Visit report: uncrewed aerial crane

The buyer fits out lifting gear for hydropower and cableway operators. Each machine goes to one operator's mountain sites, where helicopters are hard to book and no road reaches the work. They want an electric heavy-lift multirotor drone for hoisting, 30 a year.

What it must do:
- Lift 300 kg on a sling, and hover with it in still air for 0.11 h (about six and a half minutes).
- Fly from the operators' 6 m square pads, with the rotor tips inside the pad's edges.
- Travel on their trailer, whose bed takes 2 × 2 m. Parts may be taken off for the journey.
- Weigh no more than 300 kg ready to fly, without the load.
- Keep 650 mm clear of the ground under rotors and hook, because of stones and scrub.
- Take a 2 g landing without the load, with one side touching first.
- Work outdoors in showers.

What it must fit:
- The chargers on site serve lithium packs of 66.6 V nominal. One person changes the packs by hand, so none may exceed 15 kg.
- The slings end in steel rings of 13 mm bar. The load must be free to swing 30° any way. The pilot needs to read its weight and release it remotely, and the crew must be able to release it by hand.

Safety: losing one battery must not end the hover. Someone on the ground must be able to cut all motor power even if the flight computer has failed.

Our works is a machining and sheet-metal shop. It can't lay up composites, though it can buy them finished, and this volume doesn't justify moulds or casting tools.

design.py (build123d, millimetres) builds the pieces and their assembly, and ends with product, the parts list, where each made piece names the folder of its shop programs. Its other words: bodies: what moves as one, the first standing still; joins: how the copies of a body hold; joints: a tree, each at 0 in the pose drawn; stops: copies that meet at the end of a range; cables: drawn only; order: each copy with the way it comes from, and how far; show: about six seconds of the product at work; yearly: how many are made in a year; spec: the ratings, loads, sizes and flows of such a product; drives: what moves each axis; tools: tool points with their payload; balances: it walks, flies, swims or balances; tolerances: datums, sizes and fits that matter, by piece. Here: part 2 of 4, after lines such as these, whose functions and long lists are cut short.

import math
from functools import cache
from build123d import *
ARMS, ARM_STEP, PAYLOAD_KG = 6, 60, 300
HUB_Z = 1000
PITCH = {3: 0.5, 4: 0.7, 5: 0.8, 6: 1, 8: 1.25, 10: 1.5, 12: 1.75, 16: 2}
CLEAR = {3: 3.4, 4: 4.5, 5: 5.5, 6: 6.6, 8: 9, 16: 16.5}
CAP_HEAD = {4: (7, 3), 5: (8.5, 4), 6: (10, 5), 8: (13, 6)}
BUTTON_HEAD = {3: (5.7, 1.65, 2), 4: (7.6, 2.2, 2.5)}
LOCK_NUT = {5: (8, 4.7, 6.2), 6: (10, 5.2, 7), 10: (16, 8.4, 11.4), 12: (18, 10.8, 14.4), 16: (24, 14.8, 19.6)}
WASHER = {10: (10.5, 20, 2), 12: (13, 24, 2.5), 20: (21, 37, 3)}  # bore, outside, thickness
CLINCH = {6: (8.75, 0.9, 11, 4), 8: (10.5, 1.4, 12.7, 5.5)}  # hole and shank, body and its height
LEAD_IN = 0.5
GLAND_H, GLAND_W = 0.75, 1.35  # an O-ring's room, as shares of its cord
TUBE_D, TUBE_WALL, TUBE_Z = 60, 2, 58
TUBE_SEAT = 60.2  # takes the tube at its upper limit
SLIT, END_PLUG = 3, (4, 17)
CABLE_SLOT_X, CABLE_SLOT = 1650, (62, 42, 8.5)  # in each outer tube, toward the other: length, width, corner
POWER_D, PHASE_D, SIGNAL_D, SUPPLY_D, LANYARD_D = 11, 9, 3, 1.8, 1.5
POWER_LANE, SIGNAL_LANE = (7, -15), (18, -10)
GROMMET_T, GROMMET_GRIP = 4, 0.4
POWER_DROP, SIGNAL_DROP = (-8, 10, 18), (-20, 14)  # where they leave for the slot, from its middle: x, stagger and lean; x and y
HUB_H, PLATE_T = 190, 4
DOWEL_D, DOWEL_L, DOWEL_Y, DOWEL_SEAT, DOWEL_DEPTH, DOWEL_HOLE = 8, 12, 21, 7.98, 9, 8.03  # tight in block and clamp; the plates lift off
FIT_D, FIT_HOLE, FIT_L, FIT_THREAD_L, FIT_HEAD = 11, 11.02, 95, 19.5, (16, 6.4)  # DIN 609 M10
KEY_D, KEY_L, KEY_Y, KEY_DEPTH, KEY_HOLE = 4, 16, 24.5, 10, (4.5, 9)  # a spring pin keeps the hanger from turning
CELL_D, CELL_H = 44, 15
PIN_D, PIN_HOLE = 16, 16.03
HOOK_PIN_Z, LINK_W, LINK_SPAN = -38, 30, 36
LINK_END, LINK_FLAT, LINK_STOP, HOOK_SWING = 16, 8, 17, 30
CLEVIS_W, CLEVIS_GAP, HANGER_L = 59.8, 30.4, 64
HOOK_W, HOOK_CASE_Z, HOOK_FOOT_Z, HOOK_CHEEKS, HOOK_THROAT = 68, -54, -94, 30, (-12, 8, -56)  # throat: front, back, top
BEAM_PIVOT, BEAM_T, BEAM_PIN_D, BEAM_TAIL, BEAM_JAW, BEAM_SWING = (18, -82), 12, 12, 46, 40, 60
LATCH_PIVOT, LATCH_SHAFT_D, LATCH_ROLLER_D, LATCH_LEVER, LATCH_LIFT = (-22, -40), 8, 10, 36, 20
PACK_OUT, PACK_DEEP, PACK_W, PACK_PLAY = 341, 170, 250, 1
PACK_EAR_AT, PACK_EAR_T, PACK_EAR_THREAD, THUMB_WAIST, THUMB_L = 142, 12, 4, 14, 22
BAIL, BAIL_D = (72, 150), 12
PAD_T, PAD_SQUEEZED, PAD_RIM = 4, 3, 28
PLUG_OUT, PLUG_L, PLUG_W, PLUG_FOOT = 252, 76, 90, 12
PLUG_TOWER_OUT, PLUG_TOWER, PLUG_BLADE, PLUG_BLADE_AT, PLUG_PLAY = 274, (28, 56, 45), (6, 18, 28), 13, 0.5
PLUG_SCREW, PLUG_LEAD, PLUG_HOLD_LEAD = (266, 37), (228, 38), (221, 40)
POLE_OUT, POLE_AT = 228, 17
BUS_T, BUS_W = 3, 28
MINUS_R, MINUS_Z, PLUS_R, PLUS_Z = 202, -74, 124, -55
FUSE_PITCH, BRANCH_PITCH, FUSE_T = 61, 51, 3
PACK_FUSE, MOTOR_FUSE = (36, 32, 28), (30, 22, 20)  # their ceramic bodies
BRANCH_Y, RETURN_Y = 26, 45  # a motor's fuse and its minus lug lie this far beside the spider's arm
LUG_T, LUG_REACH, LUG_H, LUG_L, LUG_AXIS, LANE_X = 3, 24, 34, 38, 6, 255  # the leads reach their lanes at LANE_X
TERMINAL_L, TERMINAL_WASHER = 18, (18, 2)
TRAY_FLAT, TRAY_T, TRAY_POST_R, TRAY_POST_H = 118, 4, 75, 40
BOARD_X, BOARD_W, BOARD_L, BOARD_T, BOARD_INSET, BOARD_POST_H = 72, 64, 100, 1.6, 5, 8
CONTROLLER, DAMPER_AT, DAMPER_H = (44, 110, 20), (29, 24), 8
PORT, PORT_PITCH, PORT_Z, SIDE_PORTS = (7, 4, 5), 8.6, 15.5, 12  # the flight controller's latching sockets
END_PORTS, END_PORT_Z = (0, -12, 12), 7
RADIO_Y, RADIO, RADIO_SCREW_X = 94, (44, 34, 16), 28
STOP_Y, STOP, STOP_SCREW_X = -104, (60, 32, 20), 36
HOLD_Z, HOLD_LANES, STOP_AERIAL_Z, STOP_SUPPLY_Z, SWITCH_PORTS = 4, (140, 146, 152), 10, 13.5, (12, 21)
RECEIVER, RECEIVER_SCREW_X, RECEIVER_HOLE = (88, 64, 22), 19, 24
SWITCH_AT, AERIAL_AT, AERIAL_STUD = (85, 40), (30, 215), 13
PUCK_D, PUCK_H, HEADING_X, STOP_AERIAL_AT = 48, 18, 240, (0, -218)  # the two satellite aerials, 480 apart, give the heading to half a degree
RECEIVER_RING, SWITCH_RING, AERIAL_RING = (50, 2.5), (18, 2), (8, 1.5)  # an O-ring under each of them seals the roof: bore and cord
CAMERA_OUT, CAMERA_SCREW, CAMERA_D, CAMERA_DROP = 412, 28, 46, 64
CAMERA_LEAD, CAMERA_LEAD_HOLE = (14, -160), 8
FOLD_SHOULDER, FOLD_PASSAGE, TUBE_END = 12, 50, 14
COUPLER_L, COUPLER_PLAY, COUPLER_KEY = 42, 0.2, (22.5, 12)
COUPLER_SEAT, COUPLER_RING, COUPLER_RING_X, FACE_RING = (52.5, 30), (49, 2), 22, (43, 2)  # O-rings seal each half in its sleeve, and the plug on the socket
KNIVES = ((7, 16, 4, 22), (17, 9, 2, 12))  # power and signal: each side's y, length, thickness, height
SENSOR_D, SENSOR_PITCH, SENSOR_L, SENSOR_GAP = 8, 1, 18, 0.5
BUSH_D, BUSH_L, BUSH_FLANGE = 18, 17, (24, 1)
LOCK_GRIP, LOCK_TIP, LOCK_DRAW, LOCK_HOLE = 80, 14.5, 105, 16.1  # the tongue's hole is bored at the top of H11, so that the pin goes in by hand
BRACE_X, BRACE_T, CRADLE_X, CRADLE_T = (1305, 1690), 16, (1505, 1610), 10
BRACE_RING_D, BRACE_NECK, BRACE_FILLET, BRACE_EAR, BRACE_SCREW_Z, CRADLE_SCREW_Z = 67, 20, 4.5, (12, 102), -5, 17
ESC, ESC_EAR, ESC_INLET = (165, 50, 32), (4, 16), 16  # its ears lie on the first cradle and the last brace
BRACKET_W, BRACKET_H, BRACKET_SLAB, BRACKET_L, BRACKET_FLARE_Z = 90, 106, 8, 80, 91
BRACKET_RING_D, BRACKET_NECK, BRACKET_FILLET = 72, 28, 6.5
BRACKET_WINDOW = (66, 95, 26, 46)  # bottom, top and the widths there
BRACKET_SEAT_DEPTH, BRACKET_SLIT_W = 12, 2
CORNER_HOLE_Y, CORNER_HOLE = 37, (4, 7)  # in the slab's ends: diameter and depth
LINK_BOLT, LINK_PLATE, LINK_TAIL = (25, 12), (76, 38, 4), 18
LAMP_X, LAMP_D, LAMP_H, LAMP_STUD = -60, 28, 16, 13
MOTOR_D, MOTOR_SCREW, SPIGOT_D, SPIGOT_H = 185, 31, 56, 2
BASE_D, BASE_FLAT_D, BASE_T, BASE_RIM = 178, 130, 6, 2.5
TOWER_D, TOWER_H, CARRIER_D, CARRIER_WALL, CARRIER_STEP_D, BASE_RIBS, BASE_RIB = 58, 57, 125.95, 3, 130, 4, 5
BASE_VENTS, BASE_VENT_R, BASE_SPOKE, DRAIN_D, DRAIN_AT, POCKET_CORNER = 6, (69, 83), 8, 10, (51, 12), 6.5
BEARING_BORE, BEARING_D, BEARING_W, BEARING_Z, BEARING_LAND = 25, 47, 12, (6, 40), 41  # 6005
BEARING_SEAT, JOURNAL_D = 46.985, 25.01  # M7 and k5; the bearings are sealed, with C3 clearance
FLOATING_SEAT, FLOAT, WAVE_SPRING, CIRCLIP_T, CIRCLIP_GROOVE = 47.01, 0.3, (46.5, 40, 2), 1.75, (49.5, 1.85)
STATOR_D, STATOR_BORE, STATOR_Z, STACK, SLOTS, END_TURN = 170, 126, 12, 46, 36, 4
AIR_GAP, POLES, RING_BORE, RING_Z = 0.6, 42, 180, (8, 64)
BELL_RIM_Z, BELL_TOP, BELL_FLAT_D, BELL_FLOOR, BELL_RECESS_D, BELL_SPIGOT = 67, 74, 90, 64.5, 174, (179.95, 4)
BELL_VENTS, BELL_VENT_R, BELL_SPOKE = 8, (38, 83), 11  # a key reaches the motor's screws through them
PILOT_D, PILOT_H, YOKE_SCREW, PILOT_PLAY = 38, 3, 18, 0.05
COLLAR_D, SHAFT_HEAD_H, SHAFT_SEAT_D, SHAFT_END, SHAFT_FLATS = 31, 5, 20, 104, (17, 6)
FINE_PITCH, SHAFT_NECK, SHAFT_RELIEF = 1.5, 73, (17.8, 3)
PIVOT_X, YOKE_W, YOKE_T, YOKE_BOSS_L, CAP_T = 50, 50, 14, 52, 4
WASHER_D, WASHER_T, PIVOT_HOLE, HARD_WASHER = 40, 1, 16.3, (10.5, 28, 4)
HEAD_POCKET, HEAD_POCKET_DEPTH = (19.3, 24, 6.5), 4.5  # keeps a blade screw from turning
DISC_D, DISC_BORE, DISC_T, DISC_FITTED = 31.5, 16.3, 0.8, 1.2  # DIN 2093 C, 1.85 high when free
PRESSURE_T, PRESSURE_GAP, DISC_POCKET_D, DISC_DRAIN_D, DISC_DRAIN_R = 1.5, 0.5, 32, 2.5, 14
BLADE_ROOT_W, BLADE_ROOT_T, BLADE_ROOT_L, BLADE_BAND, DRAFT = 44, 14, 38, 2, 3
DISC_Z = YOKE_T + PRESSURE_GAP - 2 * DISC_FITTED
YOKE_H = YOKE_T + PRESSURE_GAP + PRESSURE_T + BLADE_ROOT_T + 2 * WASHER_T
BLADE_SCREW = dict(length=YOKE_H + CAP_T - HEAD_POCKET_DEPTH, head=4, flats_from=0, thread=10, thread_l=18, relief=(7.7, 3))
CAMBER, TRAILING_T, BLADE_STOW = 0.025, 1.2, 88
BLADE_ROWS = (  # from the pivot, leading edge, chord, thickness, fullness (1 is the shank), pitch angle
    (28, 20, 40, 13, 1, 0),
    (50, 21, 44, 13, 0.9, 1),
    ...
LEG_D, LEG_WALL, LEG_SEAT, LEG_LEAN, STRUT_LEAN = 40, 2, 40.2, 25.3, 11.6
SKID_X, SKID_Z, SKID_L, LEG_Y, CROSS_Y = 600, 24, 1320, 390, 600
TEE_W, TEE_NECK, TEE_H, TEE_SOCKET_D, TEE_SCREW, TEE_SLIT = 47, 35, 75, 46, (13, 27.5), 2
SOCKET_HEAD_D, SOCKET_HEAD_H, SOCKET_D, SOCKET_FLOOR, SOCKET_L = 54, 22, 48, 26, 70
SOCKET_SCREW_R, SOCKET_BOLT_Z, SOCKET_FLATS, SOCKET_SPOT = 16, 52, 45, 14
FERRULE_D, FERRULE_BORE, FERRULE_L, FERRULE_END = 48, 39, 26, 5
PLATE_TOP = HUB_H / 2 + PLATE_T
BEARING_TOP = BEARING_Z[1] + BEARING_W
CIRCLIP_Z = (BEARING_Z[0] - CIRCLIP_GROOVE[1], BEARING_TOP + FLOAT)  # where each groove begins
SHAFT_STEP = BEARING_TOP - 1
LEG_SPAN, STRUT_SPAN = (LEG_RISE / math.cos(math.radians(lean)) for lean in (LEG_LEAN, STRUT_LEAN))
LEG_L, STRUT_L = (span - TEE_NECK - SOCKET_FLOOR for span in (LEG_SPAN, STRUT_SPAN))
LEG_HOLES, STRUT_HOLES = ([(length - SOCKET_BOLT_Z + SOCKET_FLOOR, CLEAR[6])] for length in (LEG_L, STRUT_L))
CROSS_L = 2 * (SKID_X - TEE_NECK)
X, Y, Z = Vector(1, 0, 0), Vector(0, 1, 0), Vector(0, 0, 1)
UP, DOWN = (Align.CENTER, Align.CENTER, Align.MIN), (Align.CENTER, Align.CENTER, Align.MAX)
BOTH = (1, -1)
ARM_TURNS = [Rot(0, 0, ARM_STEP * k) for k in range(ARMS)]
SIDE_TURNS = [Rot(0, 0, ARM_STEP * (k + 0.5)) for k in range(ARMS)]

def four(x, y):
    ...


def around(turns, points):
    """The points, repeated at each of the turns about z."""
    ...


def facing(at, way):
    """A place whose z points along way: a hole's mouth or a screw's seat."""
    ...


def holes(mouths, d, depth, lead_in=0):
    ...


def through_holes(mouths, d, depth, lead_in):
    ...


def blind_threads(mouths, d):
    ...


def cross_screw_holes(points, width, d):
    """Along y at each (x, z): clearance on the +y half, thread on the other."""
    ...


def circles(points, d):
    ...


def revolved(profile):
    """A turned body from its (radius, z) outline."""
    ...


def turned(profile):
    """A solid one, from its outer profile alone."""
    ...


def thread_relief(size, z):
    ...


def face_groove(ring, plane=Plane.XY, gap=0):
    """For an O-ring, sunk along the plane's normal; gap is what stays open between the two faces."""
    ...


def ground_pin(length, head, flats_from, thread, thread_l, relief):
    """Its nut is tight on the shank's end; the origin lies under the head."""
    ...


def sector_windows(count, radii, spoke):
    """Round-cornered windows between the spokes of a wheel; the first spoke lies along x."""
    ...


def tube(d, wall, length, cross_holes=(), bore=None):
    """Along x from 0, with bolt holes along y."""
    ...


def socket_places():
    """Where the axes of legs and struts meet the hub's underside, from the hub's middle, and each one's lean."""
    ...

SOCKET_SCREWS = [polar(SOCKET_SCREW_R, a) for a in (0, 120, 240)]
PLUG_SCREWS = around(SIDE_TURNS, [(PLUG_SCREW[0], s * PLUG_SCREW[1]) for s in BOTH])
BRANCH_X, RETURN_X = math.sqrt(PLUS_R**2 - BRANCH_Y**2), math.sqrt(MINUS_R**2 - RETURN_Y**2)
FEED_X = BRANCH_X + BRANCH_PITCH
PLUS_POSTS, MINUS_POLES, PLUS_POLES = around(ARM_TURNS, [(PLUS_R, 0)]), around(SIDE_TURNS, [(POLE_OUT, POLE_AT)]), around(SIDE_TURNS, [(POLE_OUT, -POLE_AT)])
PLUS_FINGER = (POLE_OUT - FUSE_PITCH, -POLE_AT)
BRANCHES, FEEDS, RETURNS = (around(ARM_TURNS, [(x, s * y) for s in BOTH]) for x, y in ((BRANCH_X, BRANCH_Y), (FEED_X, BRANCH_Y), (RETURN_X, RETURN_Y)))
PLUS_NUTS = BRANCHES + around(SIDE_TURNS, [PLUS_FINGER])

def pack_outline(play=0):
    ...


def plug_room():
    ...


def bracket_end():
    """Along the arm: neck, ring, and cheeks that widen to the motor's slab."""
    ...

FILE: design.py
def bracket_side():
    low, high, narrow, wide = BRACKET_WINDOW
    waist = [(BRACKET_L / 2, 0), (BRACKET_L / 2, BRACKET_FLARE_Z), (BRACKET_W / 2, BRACKET_H - BRACKET_SLAB), (BRACKET_W / 2, BRACKET_H)]
    with BuildSketch(mode=Mode.PRIVATE) as side:
        Polygon(*waist, *[(-x, z) for x, z in waist[::-1]], align=None)
        fillet([v for v in side.vertices() if abs(v.Y - BRACKET_FLARE_Z) < 0.01], BRACKET_FILLET)
        Polygon((narrow / 2, low), (wide / 2, high), (-wide / 2, high), (-narrow / 2, low), align=None, mode=Mode.SUBTRACT)
        fillet([v for v in side.vertices() if abs(v.X) < wide / 2 + 1], BRACKET_FILLET)
    return Plane.XZ * side.sketch


def make_motor_bracket():
    with BuildPart() as bracket:
        extrude(bracket_end(), BRACKET_W / 2, both=True)
        extrude(bracket_side(), BRACKET_W / 2, both=True, mode=Mode.INTERSECT)
        through_holes([facing((BRACKET_L / 2, 0, TUBE_Z), X)], TUBE_SEAT, BRACKET_L, LEAD_IN)
        Box(BRACKET_W, BRACKET_SLIT_W, TUBE_Z, align=UP, mode=Mode.SUBTRACT)
        holes([facing((s * LINK_BOLT[0], BRACKET_NECK / 2, LINK_BOLT[1]), Y) for s in BOTH], CLEAR[6], BRACKET_NECK)
        holes([Pos(0, 0, BRACKET_H)], SPIGOT_D + PILOT_PLAY, BRACKET_SEAT_DEPTH, LEAD_IN)
        blind_threads([Pos(x, y, BRACKET_H) for x, y in four(MOTOR_SCREW, MOTOR_SCREW)], 6)
        holes([facing((s * BRACKET_W / 2, y, BRACKET_H - BRACKET_SLAB / 2), s * X) for s, y in four(1, CORNER_HOLE_Y)], *CORNER_HOLE)
    return bracket.part


def make_link_plate():
    """Ties the upper bracket to the lower; its tail carries the lamp."""
    with BuildPart() as plate:
        with BuildSketch() as outline:
            Rectangle(*LINK_PLATE[:2])
            with Locations((LAMP_X / 2, 0)):
                SlotCenterToCenter(-LAMP_X, LINK_TAIL)
            fillet([v for v in outline.vertices() if v.X > LAMP_X + 1], 4)
            circles(four(*LINK_BOLT) + [(LAMP_X, 0)], CLEAR[6])
        extrude(amount=LINK_PLATE[2])
    return plate.part


# ---------------------------------------------------------------- motors and propellers

def base_profile():
    """Foot, stator side, and the lower and the upper half of the bore, each from its free end."""
    seat, floating, land, low, high = BEARING_SEAT / 2, FLOATING_SEAT / 2, BEARING_LAND / 2, BEARING_Z[0] + BEARING_W, BEARING_Z[1] - WAVE_SPRING[2]
    spigot, carrier, step, rim, c = SPIGOT_D / 2, CARRIER_D / 2, CARRIER_STEP_D / 2, BASE_D / 2, LEAD_IN
    return ([(spigot - c, -SPIGOT_H), (spigot, c - SPIGOT_H), (spigot, 0), (BASE_FLAT_D / 2, 0), (rim, BASE_T - BASE_RIM)],
            [(carrier - c, TOWER_H), (carrier, TOWER_H - c), (carrier, STATOR_Z), (step, STATOR_Z), (step, BASE_T), (rim, BASE_T)],
            [(seat + c, -SPIGOT_H), (seat, c - SPIGOT_H), (seat, low), (land, low)],
            [(floating + c, TOWER_H), (floating, TOWER_H - c), (floating, high), (land, high)])


DRAINS = around([Rot(0, 0, 90 * k) for k in range(4)], [(DRAIN_AT[0], s * DRAIN_AT[1]) for s in BOTH])


def base_pockets():
    return sector_windows(BASE_RIBS, (TOWER_D / 2, STATOR_BORE / 2 - CARRIER_WALL), BASE_RIB)


def base_vents():
    return sector_windows(BASE_VENTS, BASE_VENT_R, BASE_SPOKE)


def make_motor_base():
    foot, top, lower_bore, upper_bore = base_profile()
    with BuildPart() as base:
        revolved(foot + top[::-1] + upper_bore + lower_bore[::-1])
        holes([Pos(0, 0, z + CIRCLIP_GROOVE[1]) for z in CIRCLIP_Z], *CIRCLIP_GROOVE)
        with BuildSketch(Plane.XY.offset(BASE_T)):
            add(base_pockets())
        extrude(amount=TOWER_H, mode=Mode.SUBTRACT)
        with BuildSketch():
            add(base_vents())
        extrude(amount=BASE_T, mode=Mode.SUBTRACT)
        holes([Pos(x, y, BASE_T) for x, y in four(MOTOR_SCREW, MOTOR_SCREW)], CLEAR[6], BASE_T)
        holes([Pos(x, y, BASE_T) for x, y in DRAINS], DRAIN_D, BASE_T)
    return base.part


def bell_profile():
    """Top, underside and bore, each from its free end."""
    bore, pilot, rim, spigot, collar, c = SHAFT_SEAT_D / 2 + 0.01, PILOT_D / 2, MOTOR_D / 2, BELL_SPIGOT[0] / 2, COLLAR_D / 2, LEAD_IN
    top, lip = BELL_TOP + PILOT_H, RING_Z[1] - BELL_SPIGOT[1]
    return ([(pilot - c, top), (pilot, top - c), (pilot, BELL_TOP), (BELL_FLAT_D / 2, BELL_TOP), (rim - 2, BELL_RIM_Z + 1), (rim, BELL_RIM_Z - 1)],
            [(collar, BEARING_TOP), (collar, lip), (spigot - c, lip), (spigot, lip + c), (spigot, RING_Z[1]), (rim, RING_Z[1])],
            [(bore + c, BEARING_TOP), (bore, BEARING_TOP + c), (bore, top - c), (bore + c, top)])


def bell_vents():
    return sector_windows(BELL_VENTS, BELL_VENT_R, BELL_SPOKE)


def make_motor_bell():
    top, underside, bore = bell_profile()
    with BuildPart() as bell:
        revolved(top + underside[::-1] + bore)
        with BuildSketch():
            Circle(BELL_RECESS_D / 2)
            Circle(COLLAR_D / 2, mode=Mode.SUBTRACT)
        extrude(amount=BELL_FLOOR, mode=Mode.SUBTRACT)
        with BuildSketch():
            add(bell_vents())
        extrude(amount=BELL_TOP, mode=Mode.SUBTRACT)
        holes([Pos(x, y, BELL_TOP) for x, y in four(YOKE_SCREW, YOKE_SCREW)], 6, BELL_TOP)
    return bell.part


def shaft_profile(grinding=0):
    """From the tip, without the thread's relief."""
    head, journal, seat, thread = COLLAR_D / 2, JOURNAL_D / 2 + grinding, SHAFT_SEAT_D / 2 + grinding, SHAFT_SEAT_D / 2
    foot, c = BEARING_Z[0] - SHAFT_HEAD_H, LEAD_IN + grinding
    return [(thread - 1, SHAFT_END), (thread, SHAFT_END - 1), (thread, SHAFT_NECK + 2), (seat, SHAFT_NECK + 1),
            (seat, SHAFT_STEP), (journal - c, SHAFT_STEP), (journal, SHAFT_STEP - c), (journal, BEARING_Z[0]), (head, BEARING_Z[0]), (head, foot)]


def make_motor_shaft():
    with BuildPart() as shaft:
        turned(shaft_profile())
        thread_relief(SHAFT_RELIEF, SHAFT_NECK)
        with Locations(*[(s * SHAFT_FLATS[0], 0, SHAFT_END) for s in BOTH]):  # a spanner holds it here
            Box(SHAFT_FLATS[0], SHAFT_SEAT_D, SHAFT_FLATS[1], align=DOWN, mode=Mode.SUBTRACT)
    return shaft.part


SPACER_BORE, SPACER_L = 25.2, BEARING_Z[1] - BEARING_Z[0] - BEARING_W


def make_bearing_spacer():
    with BuildPart() as spacer:
        Cylinder(COLLAR_D / 2, SPACER_L, align=UP)
        through_holes([Pos(0, 0, SPACER_L)], SPACER_BORE, SPACER_L, LEAD_IN)
    return spacer.part


PIVOTS = [(s * PIVOT_X, 0) for s in BOTH]
DISC_DRAINS = [(s * (PIVOT_X + DISC_DRAIN_R), 0) for s in BOTH]


def head_pockets():
    with BuildSketch(mode=Mode.PRIVATE) as pockets, Locations(*PIVOTS):
        RectangleRounded(*HEAD_POCKET)
    return pockets.sketch


def make_blade_yoke():
    """The blade screws' heads lie in its underside, and the disc springs in its blade seats."""
    with BuildPart() as yoke:
        with BuildSketch():
            SlotCenterToCenter(2 * PIVOT_X, YOKE_W)
            circles(PIVOTS, PIN_HOLE)
            circles(DISC_DRAINS, DISC_DRAIN_D)
        extrude(amount=YOKE_T)
        Box(YOKE_BOSS_L, YOKE_W, YOKE_H, align=UP)
        through_holes([Pos(0, 0, YOKE_H)], PILOT_D + PILOT_PLAY, YOKE_H, LEAD_IN)
        holes([Pos(x, y, YOKE_H) for x, y in four(YOKE_SCREW, YOKE_SCREW)], CLEAR[6], YOKE_H)
        holes([Pos(x, y, YOKE_T) for x, y in PIVOTS], DISC_POCKET_D, YOKE_T - DISC_Z)
        extrude(head_pockets(), HEAD_POCKET_DEPTH, mode=Mode.SUBTRACT)
    return yoke.part


def make_blade_screw():
    return ground_pin(**BLADE_SCREW)


def make_blade_cap():
    with BuildPart() as cap:
        with BuildSketch():
            SlotCenterToCenter(2 * PIVOT_X, YOKE_W)
            circles(four(YOKE_SCREW, YOKE_SCREW), CLEAR[6])
            circles(PIVOTS, PIN_HOLE)
        extrude(amount=CAP_T)
    return cap.part


def washer(bore, outside, thickness):
    with BuildPart() as ring:
        Cylinder(outside / 2, thickness, align=UP)
        Hole(bore / 2)
    return ring.part


def make_friction_washer():
    return washer(PIVOT_HOLE, WASHER_D, WASHER_T)


def make_pressure_washer():
    """Floats on the disc springs; the yoke's seat stops it before they are flat."""
    return washer(PIVOT_HOLE, WASHER_D, PRESSURE_T)


def aerofoil(row, hand, side):
    """Points of a blade section from the nose to the trailing edge; side 1 is the upper face. Hand 1 turns anticlockwise from above."""
    x, lead, chord, thickness, fullness, pitch = row
    points = []
    for k in range(11):
        t = (k / 10) ** 2
        slender = 5 * (0.2969 * t**0.5 - 0.126 * t - 0.3516 * t**2 + 0.2843 * t**3 - 0.1036 * t**4)  # NACA four-digit thickness
        half = (thickness - TRAILING_T / 2) * ((1 - fullness) * slender + fullness * 0.74 * t**0.5 * (1 - t**4)) + TRAILING_T * t / 2
        ahead = lead - t * chord
        points.append((x, hand * ahead, ahead * math.tan(math.radians(pitch)) + 4 * CAMBER * (1 - fullness) * chord * t * (1 - t) + side * half))
    return points


def blade_face(row, hand, side):
    points = aerofoil(row, hand, side)
    return Edge.make_spline(points, parameters=list(range(len(points))))


def blade_section(row, hand):
    upper, lower = (blade_face(row, hand, side) for side in BOTH)
    return Face(Wire([upper, lower, Edge.make_line(lower @ 1, upper @ 1)]))


def blade(hand):
    """Bought in balanced pairs, with a steel bush in the root; hand 1 turns anticlockwise from above."""
    with BuildPart() as piece:
        with BuildSketch(Plane.XY.offset(BLADE_BAND / 2)) as root:
            Circle(BLADE_ROOT_W / 2)
            Rectangle(BLADE_ROOT_L, BLADE_ROOT_W, align=(Align.MIN, Align.CENTER))
        extrude(amount=(BLADE_ROOT_T - BLADE_BAND) / 2, taper=DRAFT)
        mirror(about=Plane.XY)
        extrude(root.sketch, -BLADE_BAND)
        Hole(PIN_HOLE / 2)
        loft([blade_section(row, hand) for row in BLADE_ROWS])
    return piece.part


def make_blade_ccw():
    return blade(1)


def make_blade_cw():
    return blade(-1)


# ---------------------------------------------------------------- landing frame

def make_leg():
    return tube(LEG_D, LEG_WALL, LEG_L, LEG_HOLES)


def make_strut():
    return tube(LEG_D, LEG_WALL, STRUT_L, STRUT_HOLES)


def make_skid():
    return tube(LEG_D, LEG_WALL, SKID_L)


def make_cross_tube():
    return tube(LEG_D, LEG_WALL, CROSS_L)


def make_skid_tee():
    """The skid runs along x. Two screws across the slit draw ring and socket shut."""
    with BuildPart() as tee:
        with BuildSketch(Plane.YZ):
            Circle(TEE_W / 2)
            Rectangle(TEE_W, TEE_NECK, align=(Align.CENTER, Align.MIN))
        extrude(amount=TEE_W / 2, both=True)
        Cylinder(TEE_SOCKET_D / 2, TEE_H, align=UP)
        through_holes([facing((TEE_W / 2, 0, 0), X)], LEG_SEAT, TEE_W, LEAD_IN)
        holes([Pos(0, 0, TEE_H)], LEG_SEAT, TEE_H - TEE_NECK, LEAD_IN)
        Box(TEE_W, TEE_SLIT, TEE_H, align=UP, mode=Mode.SUBTRACT)
        cross_screw_holes([(s * TEE_SCREW[0], TEE_SCREW[1]) for s in BOTH], TEE_W, 6)
    return tee.part


def socket_profile(top):
    """The outside, from the mouth."""
    head, neck, c = SOCKET_HEAD_D / 2, SOCKET_D / 2, LEAD_IN
    return [(neck - c, -SOCKET_L), (neck, c - SOCKET_L), (neck, neck - head - SOCKET_HEAD_H), (head, -SOCKET_HEAD_H), (head, top)]


def socket(lean):
    """Its top face seats under the hub; the tube leaves along -z."""
    face = Rot(0, lean, 0)
    with BuildPart() as piece:
        turned(socket_profile(SOCKET_HEAD_D / 4))
        holes([facing((0, 0, -SOCKET_L), -Z)], LEG_SEAT, SOCKET_L - SOCKET_FLOOR, LEAD_IN)
        split(bisect_by=Plane(face), keep=Keep.BOTTOM)
        blind_threads([face * Pos(*p) for p in SOCKET_SCREWS], 6)
        holes([facing((0, SOCKET_D / 2, -SOCKET_BOLT_Z), Y)], CLEAR[6], SOCKET_D)
        with Locations(*[(0, s * SOCKET_FLATS, -SOCKET_BOLT_Z) for s in BOTH]):
            Box(SOCKET_D, SOCKET_FLATS, SOCKET_SPOT, mode=Mode.SUBTRACT)
    return piece.part


def make_leg_socket():
    return socket(LEG_LEAN)


def make_strut_socket():
    return socket(STRUT_LEAN)


# ---------------------------------------------------------------- bought parts

def hexagon_prism(flats, z, height, mode=Mode.ADD):
    with BuildSketch(Plane.XY.offset(z)) as outline:
        RegularPolygon(flats / 2, 6, major_radius=False)
    extrude(outline.sketch, height, mode=mode)


@cache
def make_cap_screw(d, length):
    head, key = CAP_HEAD[d]
    with BuildPart() as screw:
        Cylinder(head / 2, d, align=UP)
        Cylinder(d / 2, length, align=DOWN)
        hexagon_prism(key, d / 2, d, Mode.SUBTRACT)
    return screw.part


@cache
def make_button_screw(d, length):
    head, height, key = BUTTON_HEAD[d]
    with BuildPart() as screw:
        revolved([(0, -length), (d / 2, -length), (d / 2, 0), (head / 2, 0), (head / 2, height / 4), (d / 2, height), (0, height)])
        hexagon_prism(key, height / 3, d, Mode.SUBTRACT)
    return screw.part


@cache
def make_lock_nut(d):
    flats, hexagon_h, height = LOCK_NUT[d]
    with BuildPart() as nut:
        hexagon_prism(flats, 0, hexagon_h)
        Cylinder(0.45 * flats, height, align=UP)
        Hole(d / 2)
    return nut.part


def thin_nut(d, flats):
    with BuildPart() as nut:
        hexagon_prism(flats, 0, d / 2)
        Hole(d / 2)
    return nut.part


def make_shaft_nut():
    return thin_nut(SHAFT_SEAT_D, 30)


def make_thin_nut():
    return thin_nut(16, 24)


def make_terminal_screw():
    """Its captive conical washer is drawn pressed flat."""
    with BuildPart() as screw:
        Cylinder(TERMINAL_WASHER[0] / 2, TERMINAL_WASHER[1], align=UP)
        with Locations((0, 0, TERMINAL_WASHER[1])):
            add(make_cap_screw(8, TERMINAL_L + TERMINAL_WASHER[1]))
    return screw.part


def make_disc_spring():
    """As fitted, with its outer edge on z = 0."""
    with BuildPart() as disc:
        revolved([(DISC_D / 2, 0), (DISC_D / 2, DISC_T), (DISC_BORE / 2, DISC_FITTED), (DISC_BORE / 2, DISC_FITTED - DISC_T)])
    return disc.part


def make_wave_spring():
    """A plain ring of its fitted height"""
    with BuildPart() as spring:
        Cylinder(WAVE_SPRING[0] / 2, WAVE_SPRING[2], align=UP)
        Hole(WAVE_SPRING[1] / 2)
    return spring.part


def make_bore_circlip():
    """DIN 472, sprung into its groove."""
    outer, back, lug, gap = CIRCLIP_GROOVE[0] / 2, 4.4, 6.4, 7.3
    with BuildPart() as ring:
        with BuildSketch():
            Circle(outer)
            with Locations((0, -0.2 * back)):
                Circle(outer - 0.8 * back, mode=Mode.SUBTRACT)
            with Locations((0, -outer)):
                Rectangle(gap + 2 * lug, 2 * lug)
                Rectangle(gap, 3 * lug, mode=Mode.SUBTRACT)
            Circle(outer, mode=Mode.INTERSECT)
            circles([(s * (gap + lug) / 2, 0.65 * lug - outer) for s in BOTH], 2.5)
        extrude(amount=CIRCLIP_T)
    return ring.part


def make_washer(d):
    return washer(*WASHER[d])


def make_hardened_washer():
    return washer(*HARD_WASHER)


def make_o_ring(bore, cord):
    """As it is when free."""
    with BuildPart() as ring:
        Torus((bore + cord) / 2, cord / 2)
    return ring.part


def make_root_dowel():
    with BuildPart() as dowel:
        Cylinder(DOWEL_D / 2, DOWEL_L, align=UP)
        chamfer(dowel.edges().filter_by(GeomType.CIRCLE), 0.8)
    return dowel.part


def make_fitted_bolt():
    shoulder, thread = FIT_THREAD_L - FIT_L, (FIT_D - 1) / 2
    with BuildPart() as bolt:
        turned([(thread - 1, -FIT_L), (thread, 1 - FIT_L), (thread, shoulder), (FIT_D / 2, shoulder + LEAD_IN), (FIT_D / 2, 0)])
        hexagon_prism(FIT_HEAD[0], 0, FIT_HEAD[1])
    return bolt.part


def make_spring_pin():
    with BuildPart() as pin:
        Cylinder(KEY_D / 2, KEY_L, align=DOWN)
        chamfer(pin.edges().filter_by(GeomType.CIRCLE), 0.4)
        Hole(KEY_D / 2 - 0.8)
        with Locations((0, -KEY_D / 2, 0)):
            Box(0.5, KEY_D, KEY_L, align=DOWN, mode=Mode.SUBTRACT)
    return pin.part


def shoulder_screw(d, length, thread, thread_l, neck, head, key):
    """ISO 7379; the origin lies at the shoulder's end."""
    with BuildPart() as screw:
        with Locations((0, 0, length)):
            Cylinder(head[0] / 2, head[1], align=UP)
            chamfer(screw.edges().group_by(Axis.Z)[-1], 0.04 * head[0])
            Cylinder(0.47 * d, 2, align=DOWN)
        hexagon_prism(key[0], length + head[1], -key[1], Mode.SUBTRACT)
        Cylinder(d / 2, length - 2, align=UP)
        chamfer(screw.edges().group_by(Axis.Z)[0], 0.03 * d)
        Cylinder(neck[0] / 2, neck[1], align=DOWN)
        with Locations((0, 0, -neck[1])):
            Cylinder(thread / 2, thread_l - neck[1], align=DOWN)
        chamfer(screw.edges().group_by(Axis.Z)[0], 0.6 * PITCH[thread])
    return screw.part


HOOK_PIN_L = 60


def make_hook_pin():
    return shoulder_screw(PIN_D, HOOK_PIN_L, 12, 18, (9.57, 4), (24, 10), (8, 6.6))


def make_thumb_screw():
    """Screwed through the pack's ear, it hangs there by its waist."""
    with BuildPart() as screw:
        Cylinder(12, 5, align=UP)
        chamfer(screw.edges().filter_by(GeomType.CIRCLE), 0.6)
        Cylinder(2.25, THUMB_WAIST, align=DOWN)
        with Locations((0, 0, -THUMB_WAIST)):
            Cylinder(3, THUMB_L - THUMB_WAIST, align=DOWN)
    return screw.part


def make_clinch_nut(d):
    hole, shank, body, height = CLINCH[d]
    with BuildPart() as nut:
        revolved([(d / 2, -shank), (hole / 2, -shank), (hole / 2, 0), (body / 2, 0), (body / 2, height), (d / 2, height)])
    return nut.part


def hexagon_post(d, flats, height, stud, depth):
    undercut = 1.5 * PITCH[d]
    with BuildPart() as post:
        Cylinder(0.59 * flats, height, align=UP)
        chamfer(post.edges().filter_by(GeomType.CIRCLE), 0.08 * flats)
        with BuildSketch():
            RegularPolygon(flats / 2, 6, major_radius=False, rotation=30)
        extrude(amount=height, mode=Mode.INTERSECT)
        holes([Pos(0, 0, height)], d, depth)
        Cylinder(d / 2 - 0.65 * PITCH[d], undercut, align=DOWN)
        with Locations((0, 0, -undercut)):
            Cylinder(d / 2, stud - undercut, align=DOWN)
        chamfer(post.edges().group_by(Axis.Z)[0], 0.6 * PITCH[d])
    return post.part


def make_tray_post():
    return hexagon_post(4, 7, TRAY_POST_H, 8, 8)


def make_board_post():
    return hexagon_post(3, 5.5, BOARD_POST_H, 6, 6)


def make_hinge_bush():
    with BuildPart() as bush:
        Cylinder(BUSH_FLANGE[0] / 2, BUSH_FLANGE[1], align=UP)
        Cylinder(BUSH_D / 2, BUSH_L - BUSH_FLANGE[1], align=DOWN)
        Hole(PIN_D / 2)
    return bush.part


def make_lock_pin():
    """Ball lock pin with a button handle; the two balls are left off"""
    r, tip = PIN_D / 2 - 0.02, -LOCK_GRIP - LOCK_TIP
    with BuildPart() as pin:
        revolved([(0, tip), (r - 2, tip), (r, tip + 2), (r, 0), (11, 0), (11, 3), (8, 5), (8, 12), (14, 15), (14, 19), (5, 19), (5, 23), (0, 23)])
    return pin.part


def make_pin_sensor():
    with BuildPart() as sensor:
        Cylinder(SENSOR_D / 2, SENSOR_L, align=UP)
    return sensor.part


def coupler_body():
    """Along x from the joint face, as it lies in a half of the fold; its leads are potted in."""
    seat, cord = COUPLER_SEAT[0] / 2, COUPLER_RING[1]
    with BuildPart(mode=Mode.PRIVATE) as body:
        with BuildSketch(Plane.YZ.offset(COUPLER_PLAY)):
            Circle((FOLD_PASSAGE - COUPLER_PLAY) / 2)
            with Locations((COUPLER_KEY[0], 0)):
                Circle((COUPLER_KEY[1] - COUPLER_PLAY) / 2)
        extrude(amount=FOLD_SHOULDER)
        with BuildSketch(Plane.YZ.offset(FOLD_SHOULDER)):
            Circle(TUBE_D / 2 - COUPLER_PLAY)
        extrude(amount=TUBE_END - FOLD_SHOULDER)
        with BuildSketch(Plane.YZ.offset(TUBE_END)):
            Circle(seat - COUPLER_PLAY / 2)
        extrude(amount=COUPLER_PLAY + COUPLER_L - TUBE_END)
        with BuildSketch(Plane.YZ.offset(COUPLER_RING_X)):
            Circle(seat)
            Circle(seat - GLAND_H * cord, mode=Mode.SUBTRACT)
        extrude(amount=GLAND_W * cord / 2, both=True, mode=Mode.SUBTRACT)
    return body.part


def make_fold_socket():
    """The live side: no finger enters its slots, which reach lower than the blades for their swing about the hinge pin."""
    with BuildPart() as half:
        add(coupler_body())
        for y, length, thickness, height in KNIVES:
            with Locations(*[(0, s * y, -1) for s in BOTH]):
                Box(2 * length + 4, thickness + 1, height + 3.5, mode=Mode.SUBTRACT)
    return half.part


def make_fold_plug():
    with BuildPart() as half:
        add(coupler_body())
        face_groove(FACE_RING, Plane.YZ.offset(COUPLER_PLAY), 2 * COUPLER_PLAY)
        for y, length, thickness, height in KNIVES:
            with Locations(*[(0, s * y, 0) for s in BOTH]):
                Box(2 * length, thickness, height)
            chamfer([e for e in half.edges().filter_by(Axis.Z) if abs(e.center().X + length) < 0.01], 0.35 * thickness)
    return half.part


def make_bearing_inner_ring():
    with BuildPart() as ring:
        Cylinder(16, BEARING_W, align=UP)
        Hole(BEARING_BORE / 2)
    return ring.part


def make_bearing_outer_ring():
    with BuildPart() as ring:
        Cylinder(BEARING_D / 2, BEARING_W, align=UP)
        Hole(16.25)
    return ring.part


COIL_R = (67, 82)


def make_motor_stator():
    middle = STATOR_Z + STACK / 2
    with BuildPart() as stator:
        with BuildSketch(Plane.XY.offset(STATOR_Z)):
            Circle(STATOR_D / 2)
            Circle(STATOR_BORE / 2, mode=Mode.SUBTRACT)
            with PolarLocations(STATOR_D / 2, SLOTS, 180 / SLOTS):
                Rectangle(5, 2.5, mode=Mode.SUBTRACT)  # slot mouths
        extrude(amount=STACK)
        with Locations((0, 0, middle)), PolarLocations(sum(COIL_R) / 2, SLOTS):
            Box(COIL_R[1] - COIL_R[0], 10.5, STACK + 2 * END_TURN)  # coils
    return stator.part


def make_magnet_ring():
    with BuildPart() as ring:
        with BuildSketch(Plane.XY.offset(STATOR_Z)):
            Circle(RING_BORE / 2 + 1)
            Circle(STATOR_D / 2 + AIR_GAP, mode=Mode.SUBTRACT)
            with PolarLocations(STATOR_D / 2, POLES):
                Rectangle(RING_BORE - STATOR_D - 1, 2, mode=Mode.SUBTRACT)  # between the magnets
        extrude(amount=STACK)
        revolved([(RING_BORE / 2, RING_Z[0]), (MOTOR_D / 2 - 1, RING_Z[0]), (MOTOR_D / 2, RING_Z[0] + 1), (MOTOR_D / 2, RING_Z[1]), (RING_BORE / 2, RING_Z[1])])
    return ring.part


def make_speed_controller():
    """Its base plate, with an ear at each end, faces -y."""
    base, pitch = (ESC_EAR[0] - ESC[1]) / 2, BRACE_X[1] - CRADLE_X[0]
    with BuildPart() as case:
        Box(*ESC)
        chamfer(case.edges().filter_by(Axis.X), 2)
        with Locations(*[(0, y, s * ESC[2] / 2) for y in range(0, 20, 6) for s in BOTH]):
            Box(ESC[0], 3, 10, mode=Mode.SUBTRACT)  # fins
        with BuildSketch(Plane.XZ.offset(-base)):
            SlotCenterToCenter(pitch, ESC_EAR[1])
            circles([(s * pitch / 2, 0) for s in BOTH], CLEAR[5])
        extrude(amount=ESC_EAR[0] / 2, both=True)
    return case.part

def make_lamp():
    with BuildPart() as lamp:
        Cylinder(LAMP_D / 2, LAMP_H, align=UP)
        fillet(lamp.edges().sort_by(Axis.Z)[-1], 10)
        Cylinder(3, LAMP_STUD, align=DOWN)
    return lamp.part


def plug_blades(z):
    return [(PLUG_TOWER_OUT, s * PLUG_BLADE_AT, z) for s in BOTH]


def make_battery_pack():
    """Stands as in the hub, on z = 0, with its ears on the top plate and its bail folded down."""
    ear_z, ceiling = HUB_H + PLATE_T - PAD_SQUEEZED, PLUG_TOWER[2] - PAD_SQUEEZED + 2
    top, ears_at = ear_z + PACK_EAR_T, [(PACK_OUT, s * PACK_EAR_AT) for s in BOTH]
    with BuildPart() as pack:
        extrude(pack_outline(), top)
        chamfer(pack.edges().group_by(Axis.Z)[0] + pack.edges().group_by(Axis.Z)[-1], 2)
        with BuildSketch(Plane.XY.offset(ear_z)), Locations((PACK_OUT, 0)):
            SlotCenterToCenter(2 * PACK_EAR_AT, 26, rotation=90)
        extrude(amount=PACK_EAR_T)
        holes([Pos(x, y, top) for x, y in ears_at], 6, PACK_EAR_T)
        holes([facing((x, y, ear_z), -Z) for x, y in ears_at], CLEAR[6], PACK_EAR_T - PACK_EAR_THREAD)
        with BuildSketch(Plane.XY.offset(top)), Locations((PACK_OUT + BAIL[0] / 2 - BAIL_D / 2, 0)):
            RectangleRounded(BAIL[0] + BAIL_D, BAIL[1] + 4, 20)
            RectangleRounded(*BAIL, 18, mode=Mode.SUBTRACT)
            RectangleRounded(BAIL[0] - 2 * BAIL_D, BAIL[1] - 2 * BAIL_D, 8)
        extrude(amount=-BAIL_D, mode=Mode.SUBTRACT)
        extrude(plug_room(), PLUG_FOOT - PAD_SQUEEZED + 2, mode=Mode.SUBTRACT)
        with Locations((PLUG_TOWER_OUT, 0, 0)):
            Box(PLUG_TOWER[0] + 2 * PLUG_PLAY, PLUG_TOWER[1] + 2 * PLUG_PLAY, ceiling, align=UP, mode=Mode.SUBTRACT)
        with Locations(*plug_blades(ceiling)):  # dead until the pack's contactor closes
            Box(*PLUG_BLADE, align=DOWN)
    return pack.part


def make_pack_connector():
    """Blind-mate base on z = 0: a chamfered tower with two finger-safe slots, and a tapped terminal at each busbar's height."""
    poles = ((-POLE_AT, PLUS_Z + BUS_T + HUB_H / 2), (POLE_AT, MINUS_Z + HUB_H / 2))
    with BuildPart() as plug:
        with Locations((PLUG_TOWER_OUT, 0, 0)):
            Box(*PLUG_TOWER, align=UP)
        chamfer(plug.edges().group_by(Axis.Z)[-1], 3)
        with Locations(*plug_blades(PLUG_TOWER[2])):
            Box(PLUG_BLADE[0] + 3 * PLUG_PLAY, PLUG_BLADE[1] + 3 * PLUG_PLAY, PLUG_BLADE[2], align=DOWN, mode=Mode.SUBTRACT)
        with Locations((PLUG_OUT, 0, 0)):
            Box(PLUG_L, PLUG_W, PLUG_FOOT, align=UP)
        for s, height in poles:
            with Locations((POLE_OUT, s, 0)):
                Cylinder(11, height, align=UP)
            holes([Pos(POLE_OUT, s, height)], 8, 19)
        holes([facing((PLUG_SCREW[0], s * PLUG_SCREW[1], 0), -Z) for s in BOTH], 6, PLUG_FOOT)
    return plug.part


def bolted_fuse(pitch, width, case):
    with BuildPart() as fuse:
        with BuildSketch():
            SlotCenterToCenter(pitch, width)
            circles([(s * pitch / 2, 0) for s in BOTH], CLEAR[8])
        extrude(amount=FUSE_T)
        Box(*case, align=UP)
    return fuse.part


def make_pack_fuse():
    return bolted_fuse(FUSE_PITCH, 22, PACK_FUSE)


def make_motor_fuse():
    return bolted_fuse(BRANCH_PITCH, 16, MOTOR_FUSE)


def make_busbar_insulator():
    height = PLUS_Z + HUB_H / 2
    with BuildPart() as insulator:
        Cylinder(13, height, align=UP)
        holes([Pos(0, 0, height), facing((0, 0, 0), -Z)], 8, 18)
    return insulator.part


def tube_lug(reach, barrel, length):
    """For 35 mm2; its palm points along +y."""
    with BuildPart() as lug:
        with BuildSketch(), Locations((0, reach / 2)):
            SlotCenterToCenter(reach, 16, rotation=90)
        extrude(amount=LUG_T)
        holes([Pos(0, 0, LUG_T)], 8.4, LUG_T)
        with Locations(barrel):
            Cylinder(POWER_D / 2, length, align=DOWN)
    return lug.part


def make_cable_lug():
    return tube_lug(LUG_REACH, Pos(0, LUG_REACH, LUG_H), LUG_H)


def make_straight_lug():
    return tube_lug(LUG_L - LUG_REACH, facing((0, LUG_L, LUG_AXIS), Y), LUG_REACH)


def make_load_cell():
    with BuildPart() as cell:
        Cylinder(CELL_D / 2, CELL_H, align=UP)
        Hole(CLEAR[16] / 2)
    return cell.part


BEAM_TOP, BEAM_FACE = BEAM_PIVOT[1] + BEAM_T / 2, BEAM_PIVOT[0] - BEAM_T / 2
HOOK_PLAY = 0.1


def make_hook_body():
    """Origin on its pin, which runs along x. The sling's ring hangs on the beam, in the throat; the latch's servo lies in the case."""
    front, back, top = HOOK_THROAT
    half, roof = HOOK_W / 2, -LINK_STOP - 5

    def open_tail(y):  # the opened beam's tail lies on this line
        swing = math.radians(BEAM_SWING)
        return y, BEAM_PIVOT[1] + (BEAM_PIVOT[0] - y) / math.tan(swing) - BEAM_T / 2 / math.sin(swing)

    with BuildPart() as hook:
        with BuildSketch(Plane.YZ):
            Circle(LINK_W / 2)
            Rectangle(LINK_W, LINK_STOP, align=(Align.CENTER, Align.MAX))
            with Locations((0, (HOOK_CASE_Z - LINK_STOP) / 2)):
                RectangleRounded(HOOK_W, -HOOK_CASE_Z - LINK_STOP, 5)
            circles([(0, 0)], PIN_HOLE)
        extrude(amount=CLEVIS_W / 2, both=True)
        with BuildSketch(Plane.YZ) as cheeks:
            Polygon((-half, roof), (-half, BEAM_TOP), (front, BEAM_TOP), (front, top), (back, top), (back, HOOK_FOOT_Z), (half, HOOK_FOOT_Z), (half, roof), align=None)
            fillet([v for v in cheeks.vertices() if v.Y < roof - 1 and (v.X, v.Y) != (front, BEAM_TOP)], 5)
        extrude(amount=HOOK_CHEEKS / 2, both=True)
        with Locations((0, 0, -LINK_STOP)):
            Box(CLEVIS_GAP, LINK_W, 2 * LINK_W, align=UP, mode=Mode.SUBTRACT)
        with BuildSketch(Plane.YZ):
            Polygon((4 - half, roof), open_tail(4 - half), open_tail(front), (front, HOOK_FOOT_Z), (half, HOOK_FOOT_Z), (half, top), (half - 6, top), (half - 6, roof), align=None)
            circles([BEAM_PIVOT], BEAM_PIN_D)
        extrude(amount=BEAM_T / 2 + HOOK_PLAY, both=True, mode=Mode.SUBTRACT)
        holes([facing((CLEVIS_W / 2, *LATCH_PIVOT), X)], LATCH_SHAFT_D + HOOK_PLAY, CLEVIS_W - 8)
    return hook.part


def make_hook_beam():
    """The load hangs ahead of its pivot and throws it open once the latch is lifted."""
    y, z = BEAM_PIVOT
    with BuildPart() as beam:
        with BuildSketch(Plane.YZ):
            Polygon((y - BEAM_JAW, BEAM_TOP), (y - BEAM_JAW, z - 2), (y, z - BEAM_T), (y + BEAM_T / 2, z), (y + BEAM_T / 2, z + BEAM_TAIL), (BEAM_FACE, z + BEAM_TAIL), (BEAM_FACE, BEAM_TOP), align=None)
            with Locations(BEAM_PIVOT):
                Circle(BEAM_T)
            circles([BEAM_PIVOT], BEAM_PIN_D + HOOK_PLAY)
        extrude(amount=BEAM_T / 2, both=True)
    return beam.part


def make_hook_latch():
    """A sprung strut whose roller stands against the beam's tail; the lever outside lifts it by hand. Spring and servo are left off"""
    y, z = LATCH_PIVOT
    roller = BEAM_FACE - LATCH_ROLLER_D / 2
    with BuildPart() as latch:
        with BuildSketch(Plane.YZ):
            with Locations(((y + roller) / 2, z)):
                Rectangle(roller - y, LATCH_SHAFT_D)
            with Locations((roller, z)):
                Circle(LATCH_ROLLER_D / 2)
            with Locations(LATCH_PIVOT):
                Circle(LATCH_SHAFT_D / 2 + 3)
        extrude(amount=BEAM_T / 2, both=True)
        with BuildSketch(Plane.YZ.offset(CLEVIS_W / 2 + 1)), Locations((y, z - LATCH_LEVER / 2)):
            SlotCenterToCenter(LATCH_LEVER, LATCH_SHAFT_D + 4, rotation=90)
        extrude(amount=4)
        with Locations(facing((CLEVIS_W / 2 + 1, y, z), X)):
            Cylinder(LATCH_SHAFT_D / 2, CLEVIS_W - 8, align=DOWN)
    return latch.part


def eared_case(size, ears):
    """An electronics case on z = 0, with flat ears for M3 screws."""
    with BuildPart() as case:
        with BuildSketch():
            RectangleRounded(*size[:2], 4)
        extrude(amount=size[2])
        with BuildSketch():
            with Locations(*[(0, y) for y in {y for _, y in ears}]):
                SlotCenterToCenter(2 * ears[0][0], 10)
            circles(ears, CLEAR[3])
        extrude(amount=2)
    return case.part


def side_port(n):
    return CONTROLLER[0] / 2, PORT_PITCH * (n - (SIDE_PORTS - 1) / 2), PORT_Z


def make_flight_controller():
    """Every motor, pack and sensor has a latching socket of its own; none faces up."""
    wide, high, deep = PORT
    with BuildPart() as case:
        add(eared_case(CONTROLLER, four(*DAMPER_AT)))
        for turn in ARM_TURNS[::3]:
            with Locations(*[turn * Pos(*side_port(n)) for n in range(SIDE_PORTS)]):
                Box(2 * deep, wide, high, mode=Mode.SUBTRACT)
            with Locations(*[turn * Pos(x, CONTROLLER[1] / 2, END_PORT_Z) for x in END_PORTS]):
                Box(wide, 2 * deep, high, mode=Mode.SUBTRACT)
    return case.part


def make_radio():
    return eared_case(RADIO, [(s * RADIO_SCREW_X, 0) for s in BOTH])


HOLD_PORTS = [PORT_PITCH * (n - (ARMS - 1) / 2) for n in range(ARMS)]


def make_stop_receiver():
    """The six hold outputs and the two supplies face -y; the switch's two poles and the status lead face +y."""
    (wide, high, deep), half = PORT, STOP[1] / 2
    with BuildPart() as case:
        add(eared_case(STOP, [(s * STOP_SCREW_X, 0) for s in BOTH]))
        with Locations(*[(x, -half, HOLD_Z) for x in HOLD_PORTS], *[(x, half, DAMPER_H + END_PORT_Z) for x in (-END_PORTS[2], *SWITCH_PORTS)]):
            Box(wide, 2 * deep, high, mode=Mode.SUBTRACT)
        with Locations(*[(s * HOLD_PORTS[0], -half, STOP_SUPPLY_Z) for s in BOTH]):
            Box(high, 2 * deep, wide, mode=Mode.SUBTRACT)
    return case.part


def make_damper():
    with BuildPart() as damper:
        Cylinder(4, DAMPER_H, align=UP)
        Cylinder(1.5, 6, align=DOWN)
        holes([Pos(0, 0, DAMPER_H)], 3, 5)
    return damper.part


def make_satellite_receiver():
    with BuildPart() as receiver:
        with BuildSketch():
            RectangleRounded(*RECEIVER[:2], 10)
        extrude(amount=RECEIVER[2])
        fillet(receiver.edges().group_by(Axis.Z)[-1], 4)
        holes([facing((s * RECEIVER_SCREW_X, 0, 0), -Z) for s in BOTH], 4, 10)
        face_groove(RECEIVER_RING)
    return receiver.part


def make_arming_switch():
    with BuildPart() as switch:
        revolved([(0, -18), (8, -18), (8, 0), (13, 0), (13, 8), (10, 8), (10, 16), (0, 16)])
        face_groove(SWITCH_RING)
    return switch.part


def make_aerial():
    with BuildPart() as aerial:
        turned([(3, -AERIAL_STUD), (3, 0), (7, 0), (7, 12), (4, 16), (3.5, 52)])
        face_groove(AERIAL_RING)
    return aerial.part


def make_puck_aerial():
    with BuildPart() as aerial:
        turned([(3, -AERIAL_STUD), (3, 0), (PUCK_D / 2, 0), (PUCK_D / 2, PUCK_H)])
        fillet(aerial.edges().sort_by(Axis.Z)[-1], PUCK_H / 2)
        face_groove(AERIAL_RING)
    return aerial.part


def make_camera():
    """Hangs from z = 0 and looks toward -y."""
    with BuildPart() as camera:
        with BuildSketch():
            SlotCenterToCenter(2 * CAMERA_SCREW, 24)
            circles([(s * CAMERA_SCREW, 0) for s in BOTH], CLEAR[4])
        extrude(amount=-6)
        revolved([(0, 0), (0, -CAMERA_DROP), (8, -CAMERA_DROP), (8, -30), (17, -24), (17, -6), (11, -6), (11, 0)])
        with Locations((0, 0, -CAMERA_DROP)):
            Sphere(CAMERA_D / 2)
        with Locations(facing((0, 0, -CAMERA_DROP), -Y)):
            Cylinder(11, CAMERA_D / 2 + 2, align=UP)
    return camera.part


def make_skid_cap():
    with BuildPart() as cap:
        with Locations((0, 0, FERRULE_END)):
            Cylinder(FERRULE_D / 2, FERRULE_L + FERRULE_END, align=DOWN)
        fillet(cap.edges().sort_by(Axis.Z)[-1], 4)
        holes([Location()], FERRULE_BORE, FERRULE_L)
    return cap.part


def make_tube_plug():
    """Its head lies on the tube's end, at z = 0."""
    rib = TUBE_D / 2 - TUBE_WALL + 0.04
    with BuildPart() as plug:
        Cylinder(TUBE_D / 2, END_PLUG[0], align=UP)
        fillet(plug.edges().sort_by(Axis.Z)[-1], 2)
        Cylinder(rib - 1.2, END_PLUG[1], align=DOWN)
        with Locations(*[(0, 0, -4 * k) for k in range(1, 5)]):
            Cylinder(rib, 1, align=UP)
        Cylinder(rib - 2.8, END_PLUG[1], align=DOWN, mode=Mode.SUBTRACT)
    return plug.part


def make_plate_grommet():
    """Pushed in from above; its groove takes the plate, from z = 0 up"""
    bore, groove, barb, flange, lip = SIGNAL_D / 2 + 0.5, CAMERA_LEAD_HOLE / 2, 0.6, 2, 2
    with BuildPart() as grommet:
        revolved([(bore, -lip), (groove - barb, -lip), (groove + barb, 0), (groove, 0), (groove, PLATE_T),
                  (groove + flange, PLATE_T), (groove + flange, PLATE_T + lip), (bore, PLATE_T + lip)])
    return grommet.part


def slot_lead(pole):
    """From the slot's middle on the tube's axis: where a lead turns toward the slot, and its way. Pole 0 is the signal lead."""
    x, stagger, lean = POWER_DROP
    start = Vector(x + pole * stagger, pole * POWER_LANE[0], -POWER_LANE[1]) if pole else Vector(*SIGNAL_DROP, 0)
    inlet = Vector(start.X + lean * abs(pole), ESC_INLET, ESC[2] / 2 - BRACE_SCREW_Z - TUBE_Z)
    return start, (inlet - start).normalized()


def make_slot_grommet():
    """Origin on the tube's axis. It shuts the cable slot and is pierced for the three leads, which it grips; its lips are left off"""
    with BuildPart() as grommet:
        with BuildSketch():
            RectangleRounded(*CABLE_SLOT)
        extrude(amount=-TUBE_D)
        with BuildSketch(Plane.YZ):
            Circle(TUBE_D / 2 + 1)
            Circle(TUBE_D / 2 - TUBE_WALL - 1, mode=Mode.SUBTRACT)
        extrude(amount=CABLE_SLOT[0], both=True, mode=Mode.INTERSECT)
        for pole in (1, 0, -1):
            start, way = slot_lead(pole)
            holes([facing(start, -way)], POWER_D - GROMMET_GRIP if pole else SIGNAL_D, TUBE_D)
    return grommet.part


# ---------------------------------------------------------------- putting it together

FRAME = "airframe"
HUB = Pos(0, 0, HUB_Z)
ALONG_Y = Rot(0, 0, 90)
ALONG_Z = Rot(0, -90, 0)
places, bodies = {}, {FRAME: []}
order, joins, joints, stops, drives, cables = [], [], [], [], [], []
parked_rotors, stowed_blades = {}, {}


def spot(at, point=(0, 0, 0)):
    return [round(v, 3) for v in (at * Pos(*point)).position]


def heading(at, way):
    return [round(v, 6) for v in (at * Pos(*way)).position - at.position]


def place(piece, at, body=FRAME):
    places.setdefault(piece, []).append(at)
    name = f"{piece}-{len(places[piece])}"
    bodies.setdefault(body, []).append(name)
    return name


def put(steps, names, at, way, travel):
    steps.append({"put": names, "from": heading(at, way), "travel": travel} if steps else {"put": names})


def fit(steps, piece, spots, travel=20, way=Z, body=FRAME):
    """Places copies of a piece, which all come in from the first one's own way."""
    names = [place(piece, at, body) for at in spots]
    put(steps, names, spots[0], way, travel)
    return names


def fit_group(steps, name, group, at, way, travel):
    steps.append({"group": name, "steps": group})
    put(steps, ["@" + name], at, way, travel)


def screws(steps, piece, at, seats, way, body=FRAME):
    """Screws or nuts at the seats; way is the side they come from."""
    length = int(piece.rpartition("x")[2].split(",")[0]) if "screw M" in piece else 20
    return fit(steps, piece, [at * facing(seat, way) for seat in seats], length + 5, body=body)


def level(points, z):
    return [(x, y, z) for x, y in points]


def washer_and_nut(steps, d, at, seat, way, body=FRAME, nut=None):
    screws(steps, f"Washer M{d}", at, [seat], way, body)
    fit(steps, nut or f"Lock nut M{d}", [at * facing(seat, way) * Pos(0, 0, WASHER[d][2])], 30, body=body)


def join(kind, piece, others):
    joins.extend([piece, other, kind] for other in others)


def joint(kind, name, on, at, axis, **more):
    """It moves the body of the same name."""
    joints.append({"name": name, "type": kind, "on": on, "moves": name, "at": spot(at), "axis": heading(at, axis), **more})


M4_SHORT, M4_LONG, M3_SHORT = "Button screw M4x10, nylon patch", "Cap screw M4x30, thread lock", "Button screw M3x6, nylon patch"
M5_SHORT, M5_MIDDLE, M5_LONG = "Cap screw M5x20, thread lock", "Cap screw M5x30", "Cap screw M5x35"
M6_SHORT, M6_MIDDLE, M6_SOCKET, M6_LONG = "Cap screw M6x16, thread lock", "Cap screw M6x45, thread lock", "Cap screw M6x55", "Cap screw M6x80, thread lock"
M8_SHORT, TERMINAL = "Cap screw M8x20, thread lock", "Terminal screw M8x20"
TAPPED_SIDES, STOP_SIDES = SIDE_TURNS[::3], SIDE_TURNS[4:]  # the regulator boards draw from two packs, and the stop receiver from two others


def build_landing_frame():
    sides, cross_tees = [], []
    for n, turn in enumerate(ARM_TURNS[::3], 1):
        steps, axis = [], turn * Pos(SKID_X, 0, SKID_Z)
        skid, = fit(steps, "Skid", [axis * Pos(0, -SKID_L / 2, 0) * ALONG_Y])
        for y, lean in ((0, STRUT_LEAN), (-LEG_Y, LEG_LEAN), (LEG_Y, LEG_LEAN), (-CROSS_Y, 90), (CROSS_Y, 90)):
            foot = axis * Pos(0, y, 0) * Rot(0, -lean, 0)
            tee_at = foot * Rot(0, 0, -90)
            tee, = fit(steps, "Skid tee", [tee_at], SKID_L / 2 - abs(y) + TEE_W, X if y < 0 else -X)
            join("clamp", tee, [skid])
            if lean == 90:
                cross_tees.append((tee, tee_at))
                continue
            kind, top = ("Leg", foot * Pos(0, 0, LEG_SPAN)) if y else ("Strut", foot * Pos(0, 0, STRUT_SPAN))
            join("clamp", tee, fit(steps, kind, [foot * Pos(0, 0, TEE_NECK) * ALONG_Z], TEE_H, X))
            screws(steps, M6_MIDDLE, tee_at, [(s * TEE_SCREW[0], TEE_W / 2, TEE_SCREW[1]) for s in BOTH], Y)
            fit(steps, kind + " socket", [top], SOCKET_L)
            screws(steps, M6_SOCKET, top, [(0, SOCKET_FLATS / 2, -SOCKET_BOLT_Z)], Y)
            screws(steps, "Lock nut M6", top, [(0, -SOCKET_FLATS / 2, -SOCKET_BOLT_Z)], -Y)
        for s in BOTH:
            join("press", skid, fit(steps, "Skid cap", [axis * facing((0, s * SKID_L / 2, 0), s * Y)], FERRULE_L + 5))
        sides.append(steps)
    order.extend(sides[0])
    cross = fit(order, "Cross tube", [Pos(-CROSS_L / 2, s * CROSS_Y, SKID_Z) for s in (-1, 1)], TEE_H, -X)
    fit_group(order, "left side", sides[1], HUB, -X, TEE_H)
    for (tee, at), across in zip(cross_tees, cross + cross[::-1]):
        join("clamp", tee, [across])
        screws(order, M6_MIDDLE, at, [(s * TEE_SCREW[0], TEE_W / 2, TEE_SCREW[1]) for s in BOTH], Y)


MINUS_TOP, PLUS_TOP = MINUS_Z + BUS_T, PLUS_Z + BUS_T


def build_supply():
    floor = -HUB_H / 2
    plate, = fit(order, "Bottom plate", [HUB * Pos(0, 0, -PLATE_TOP)])
    screws(order, M6_SHORT, HUB, level(around([at for at, _ in socket_places()], SOCKET_SCREWS), floor), Z)
    join("glue", plate, fit(order, "Well guard", [HUB * Pos(0, 0, -PLATE_TOP) * ALONG_Z], way=X))
    join("snap", plate, fit(order, "Plate grommet", [HUB * Pos(*CAMERA_LEAD, -PLATE_TOP)], 10))
    sides = [HUB * turn * Pos(0, 0, floor) for turn in SIDE_TURNS]
    join("glue", plate, fit(order, "Pack pad", sides))
    fit(order, "Pack connector", sides)
    screws(order, M6_SHORT, HUB, level(PLUG_SCREWS, -PLATE_TOP), -Z)
    fit(order, "Busbar insulator", [HUB * Pos(x, y, floor) for x, y in PLUS_POSTS + FEEDS])
    screws(order, M8_SHORT, HUB, level(PLUS_POSTS + FEEDS, -PLATE_TOP), -Z)
    for piece, z, nuts, posts in (("Minus busbar", MINUS_Z, RETURNS, MINUS_POLES), ("Plus busbar", PLUS_Z, PLUS_NUTS, PLUS_POSTS)):
        ring = []
        bar, = fit(ring, piece, [HUB * Pos(0, 0, z)])
        join("press", bar, screws(ring, "Busbar nut", HUB, level(nuts, z), -Z))
        fit_group(order, piece.lower(), ring, HUB, Z, 60)
        screws(order, TERMINAL, HUB, level(posts, z + BUS_T), Z)
    fit(order, "Pack fuse", [HUB * turn * Pos(POLE_OUT - FUSE_PITCH / 2, -POLE_AT, PLUS_TOP) for turn in SIDE_TURNS])
    screws(order, TERMINAL, HUB, level(around(SIDE_TURNS, [PLUS_FINGER]) + PLUS_POLES, PLUS_TOP + FUSE_T), Z)


def lug_seat(side, pole):
    """In an arm's frame. Side 1 feeds the upper tube through right-angle lugs; pole 1 is plus."""
    x, y, z = (FEED_X, side * BRANCH_Y, PLUS_Z) if pole > 0 else (RETURN_X, side * RETURN_Y, MINUS_TOP)
    aim = 90 * pole if side > 0 else math.degrees(math.atan2(pole * POWER_LANE[0] - y, LANE_X - x))
    return Pos(x, y, z) * Rot(0, 0, aim - 90)
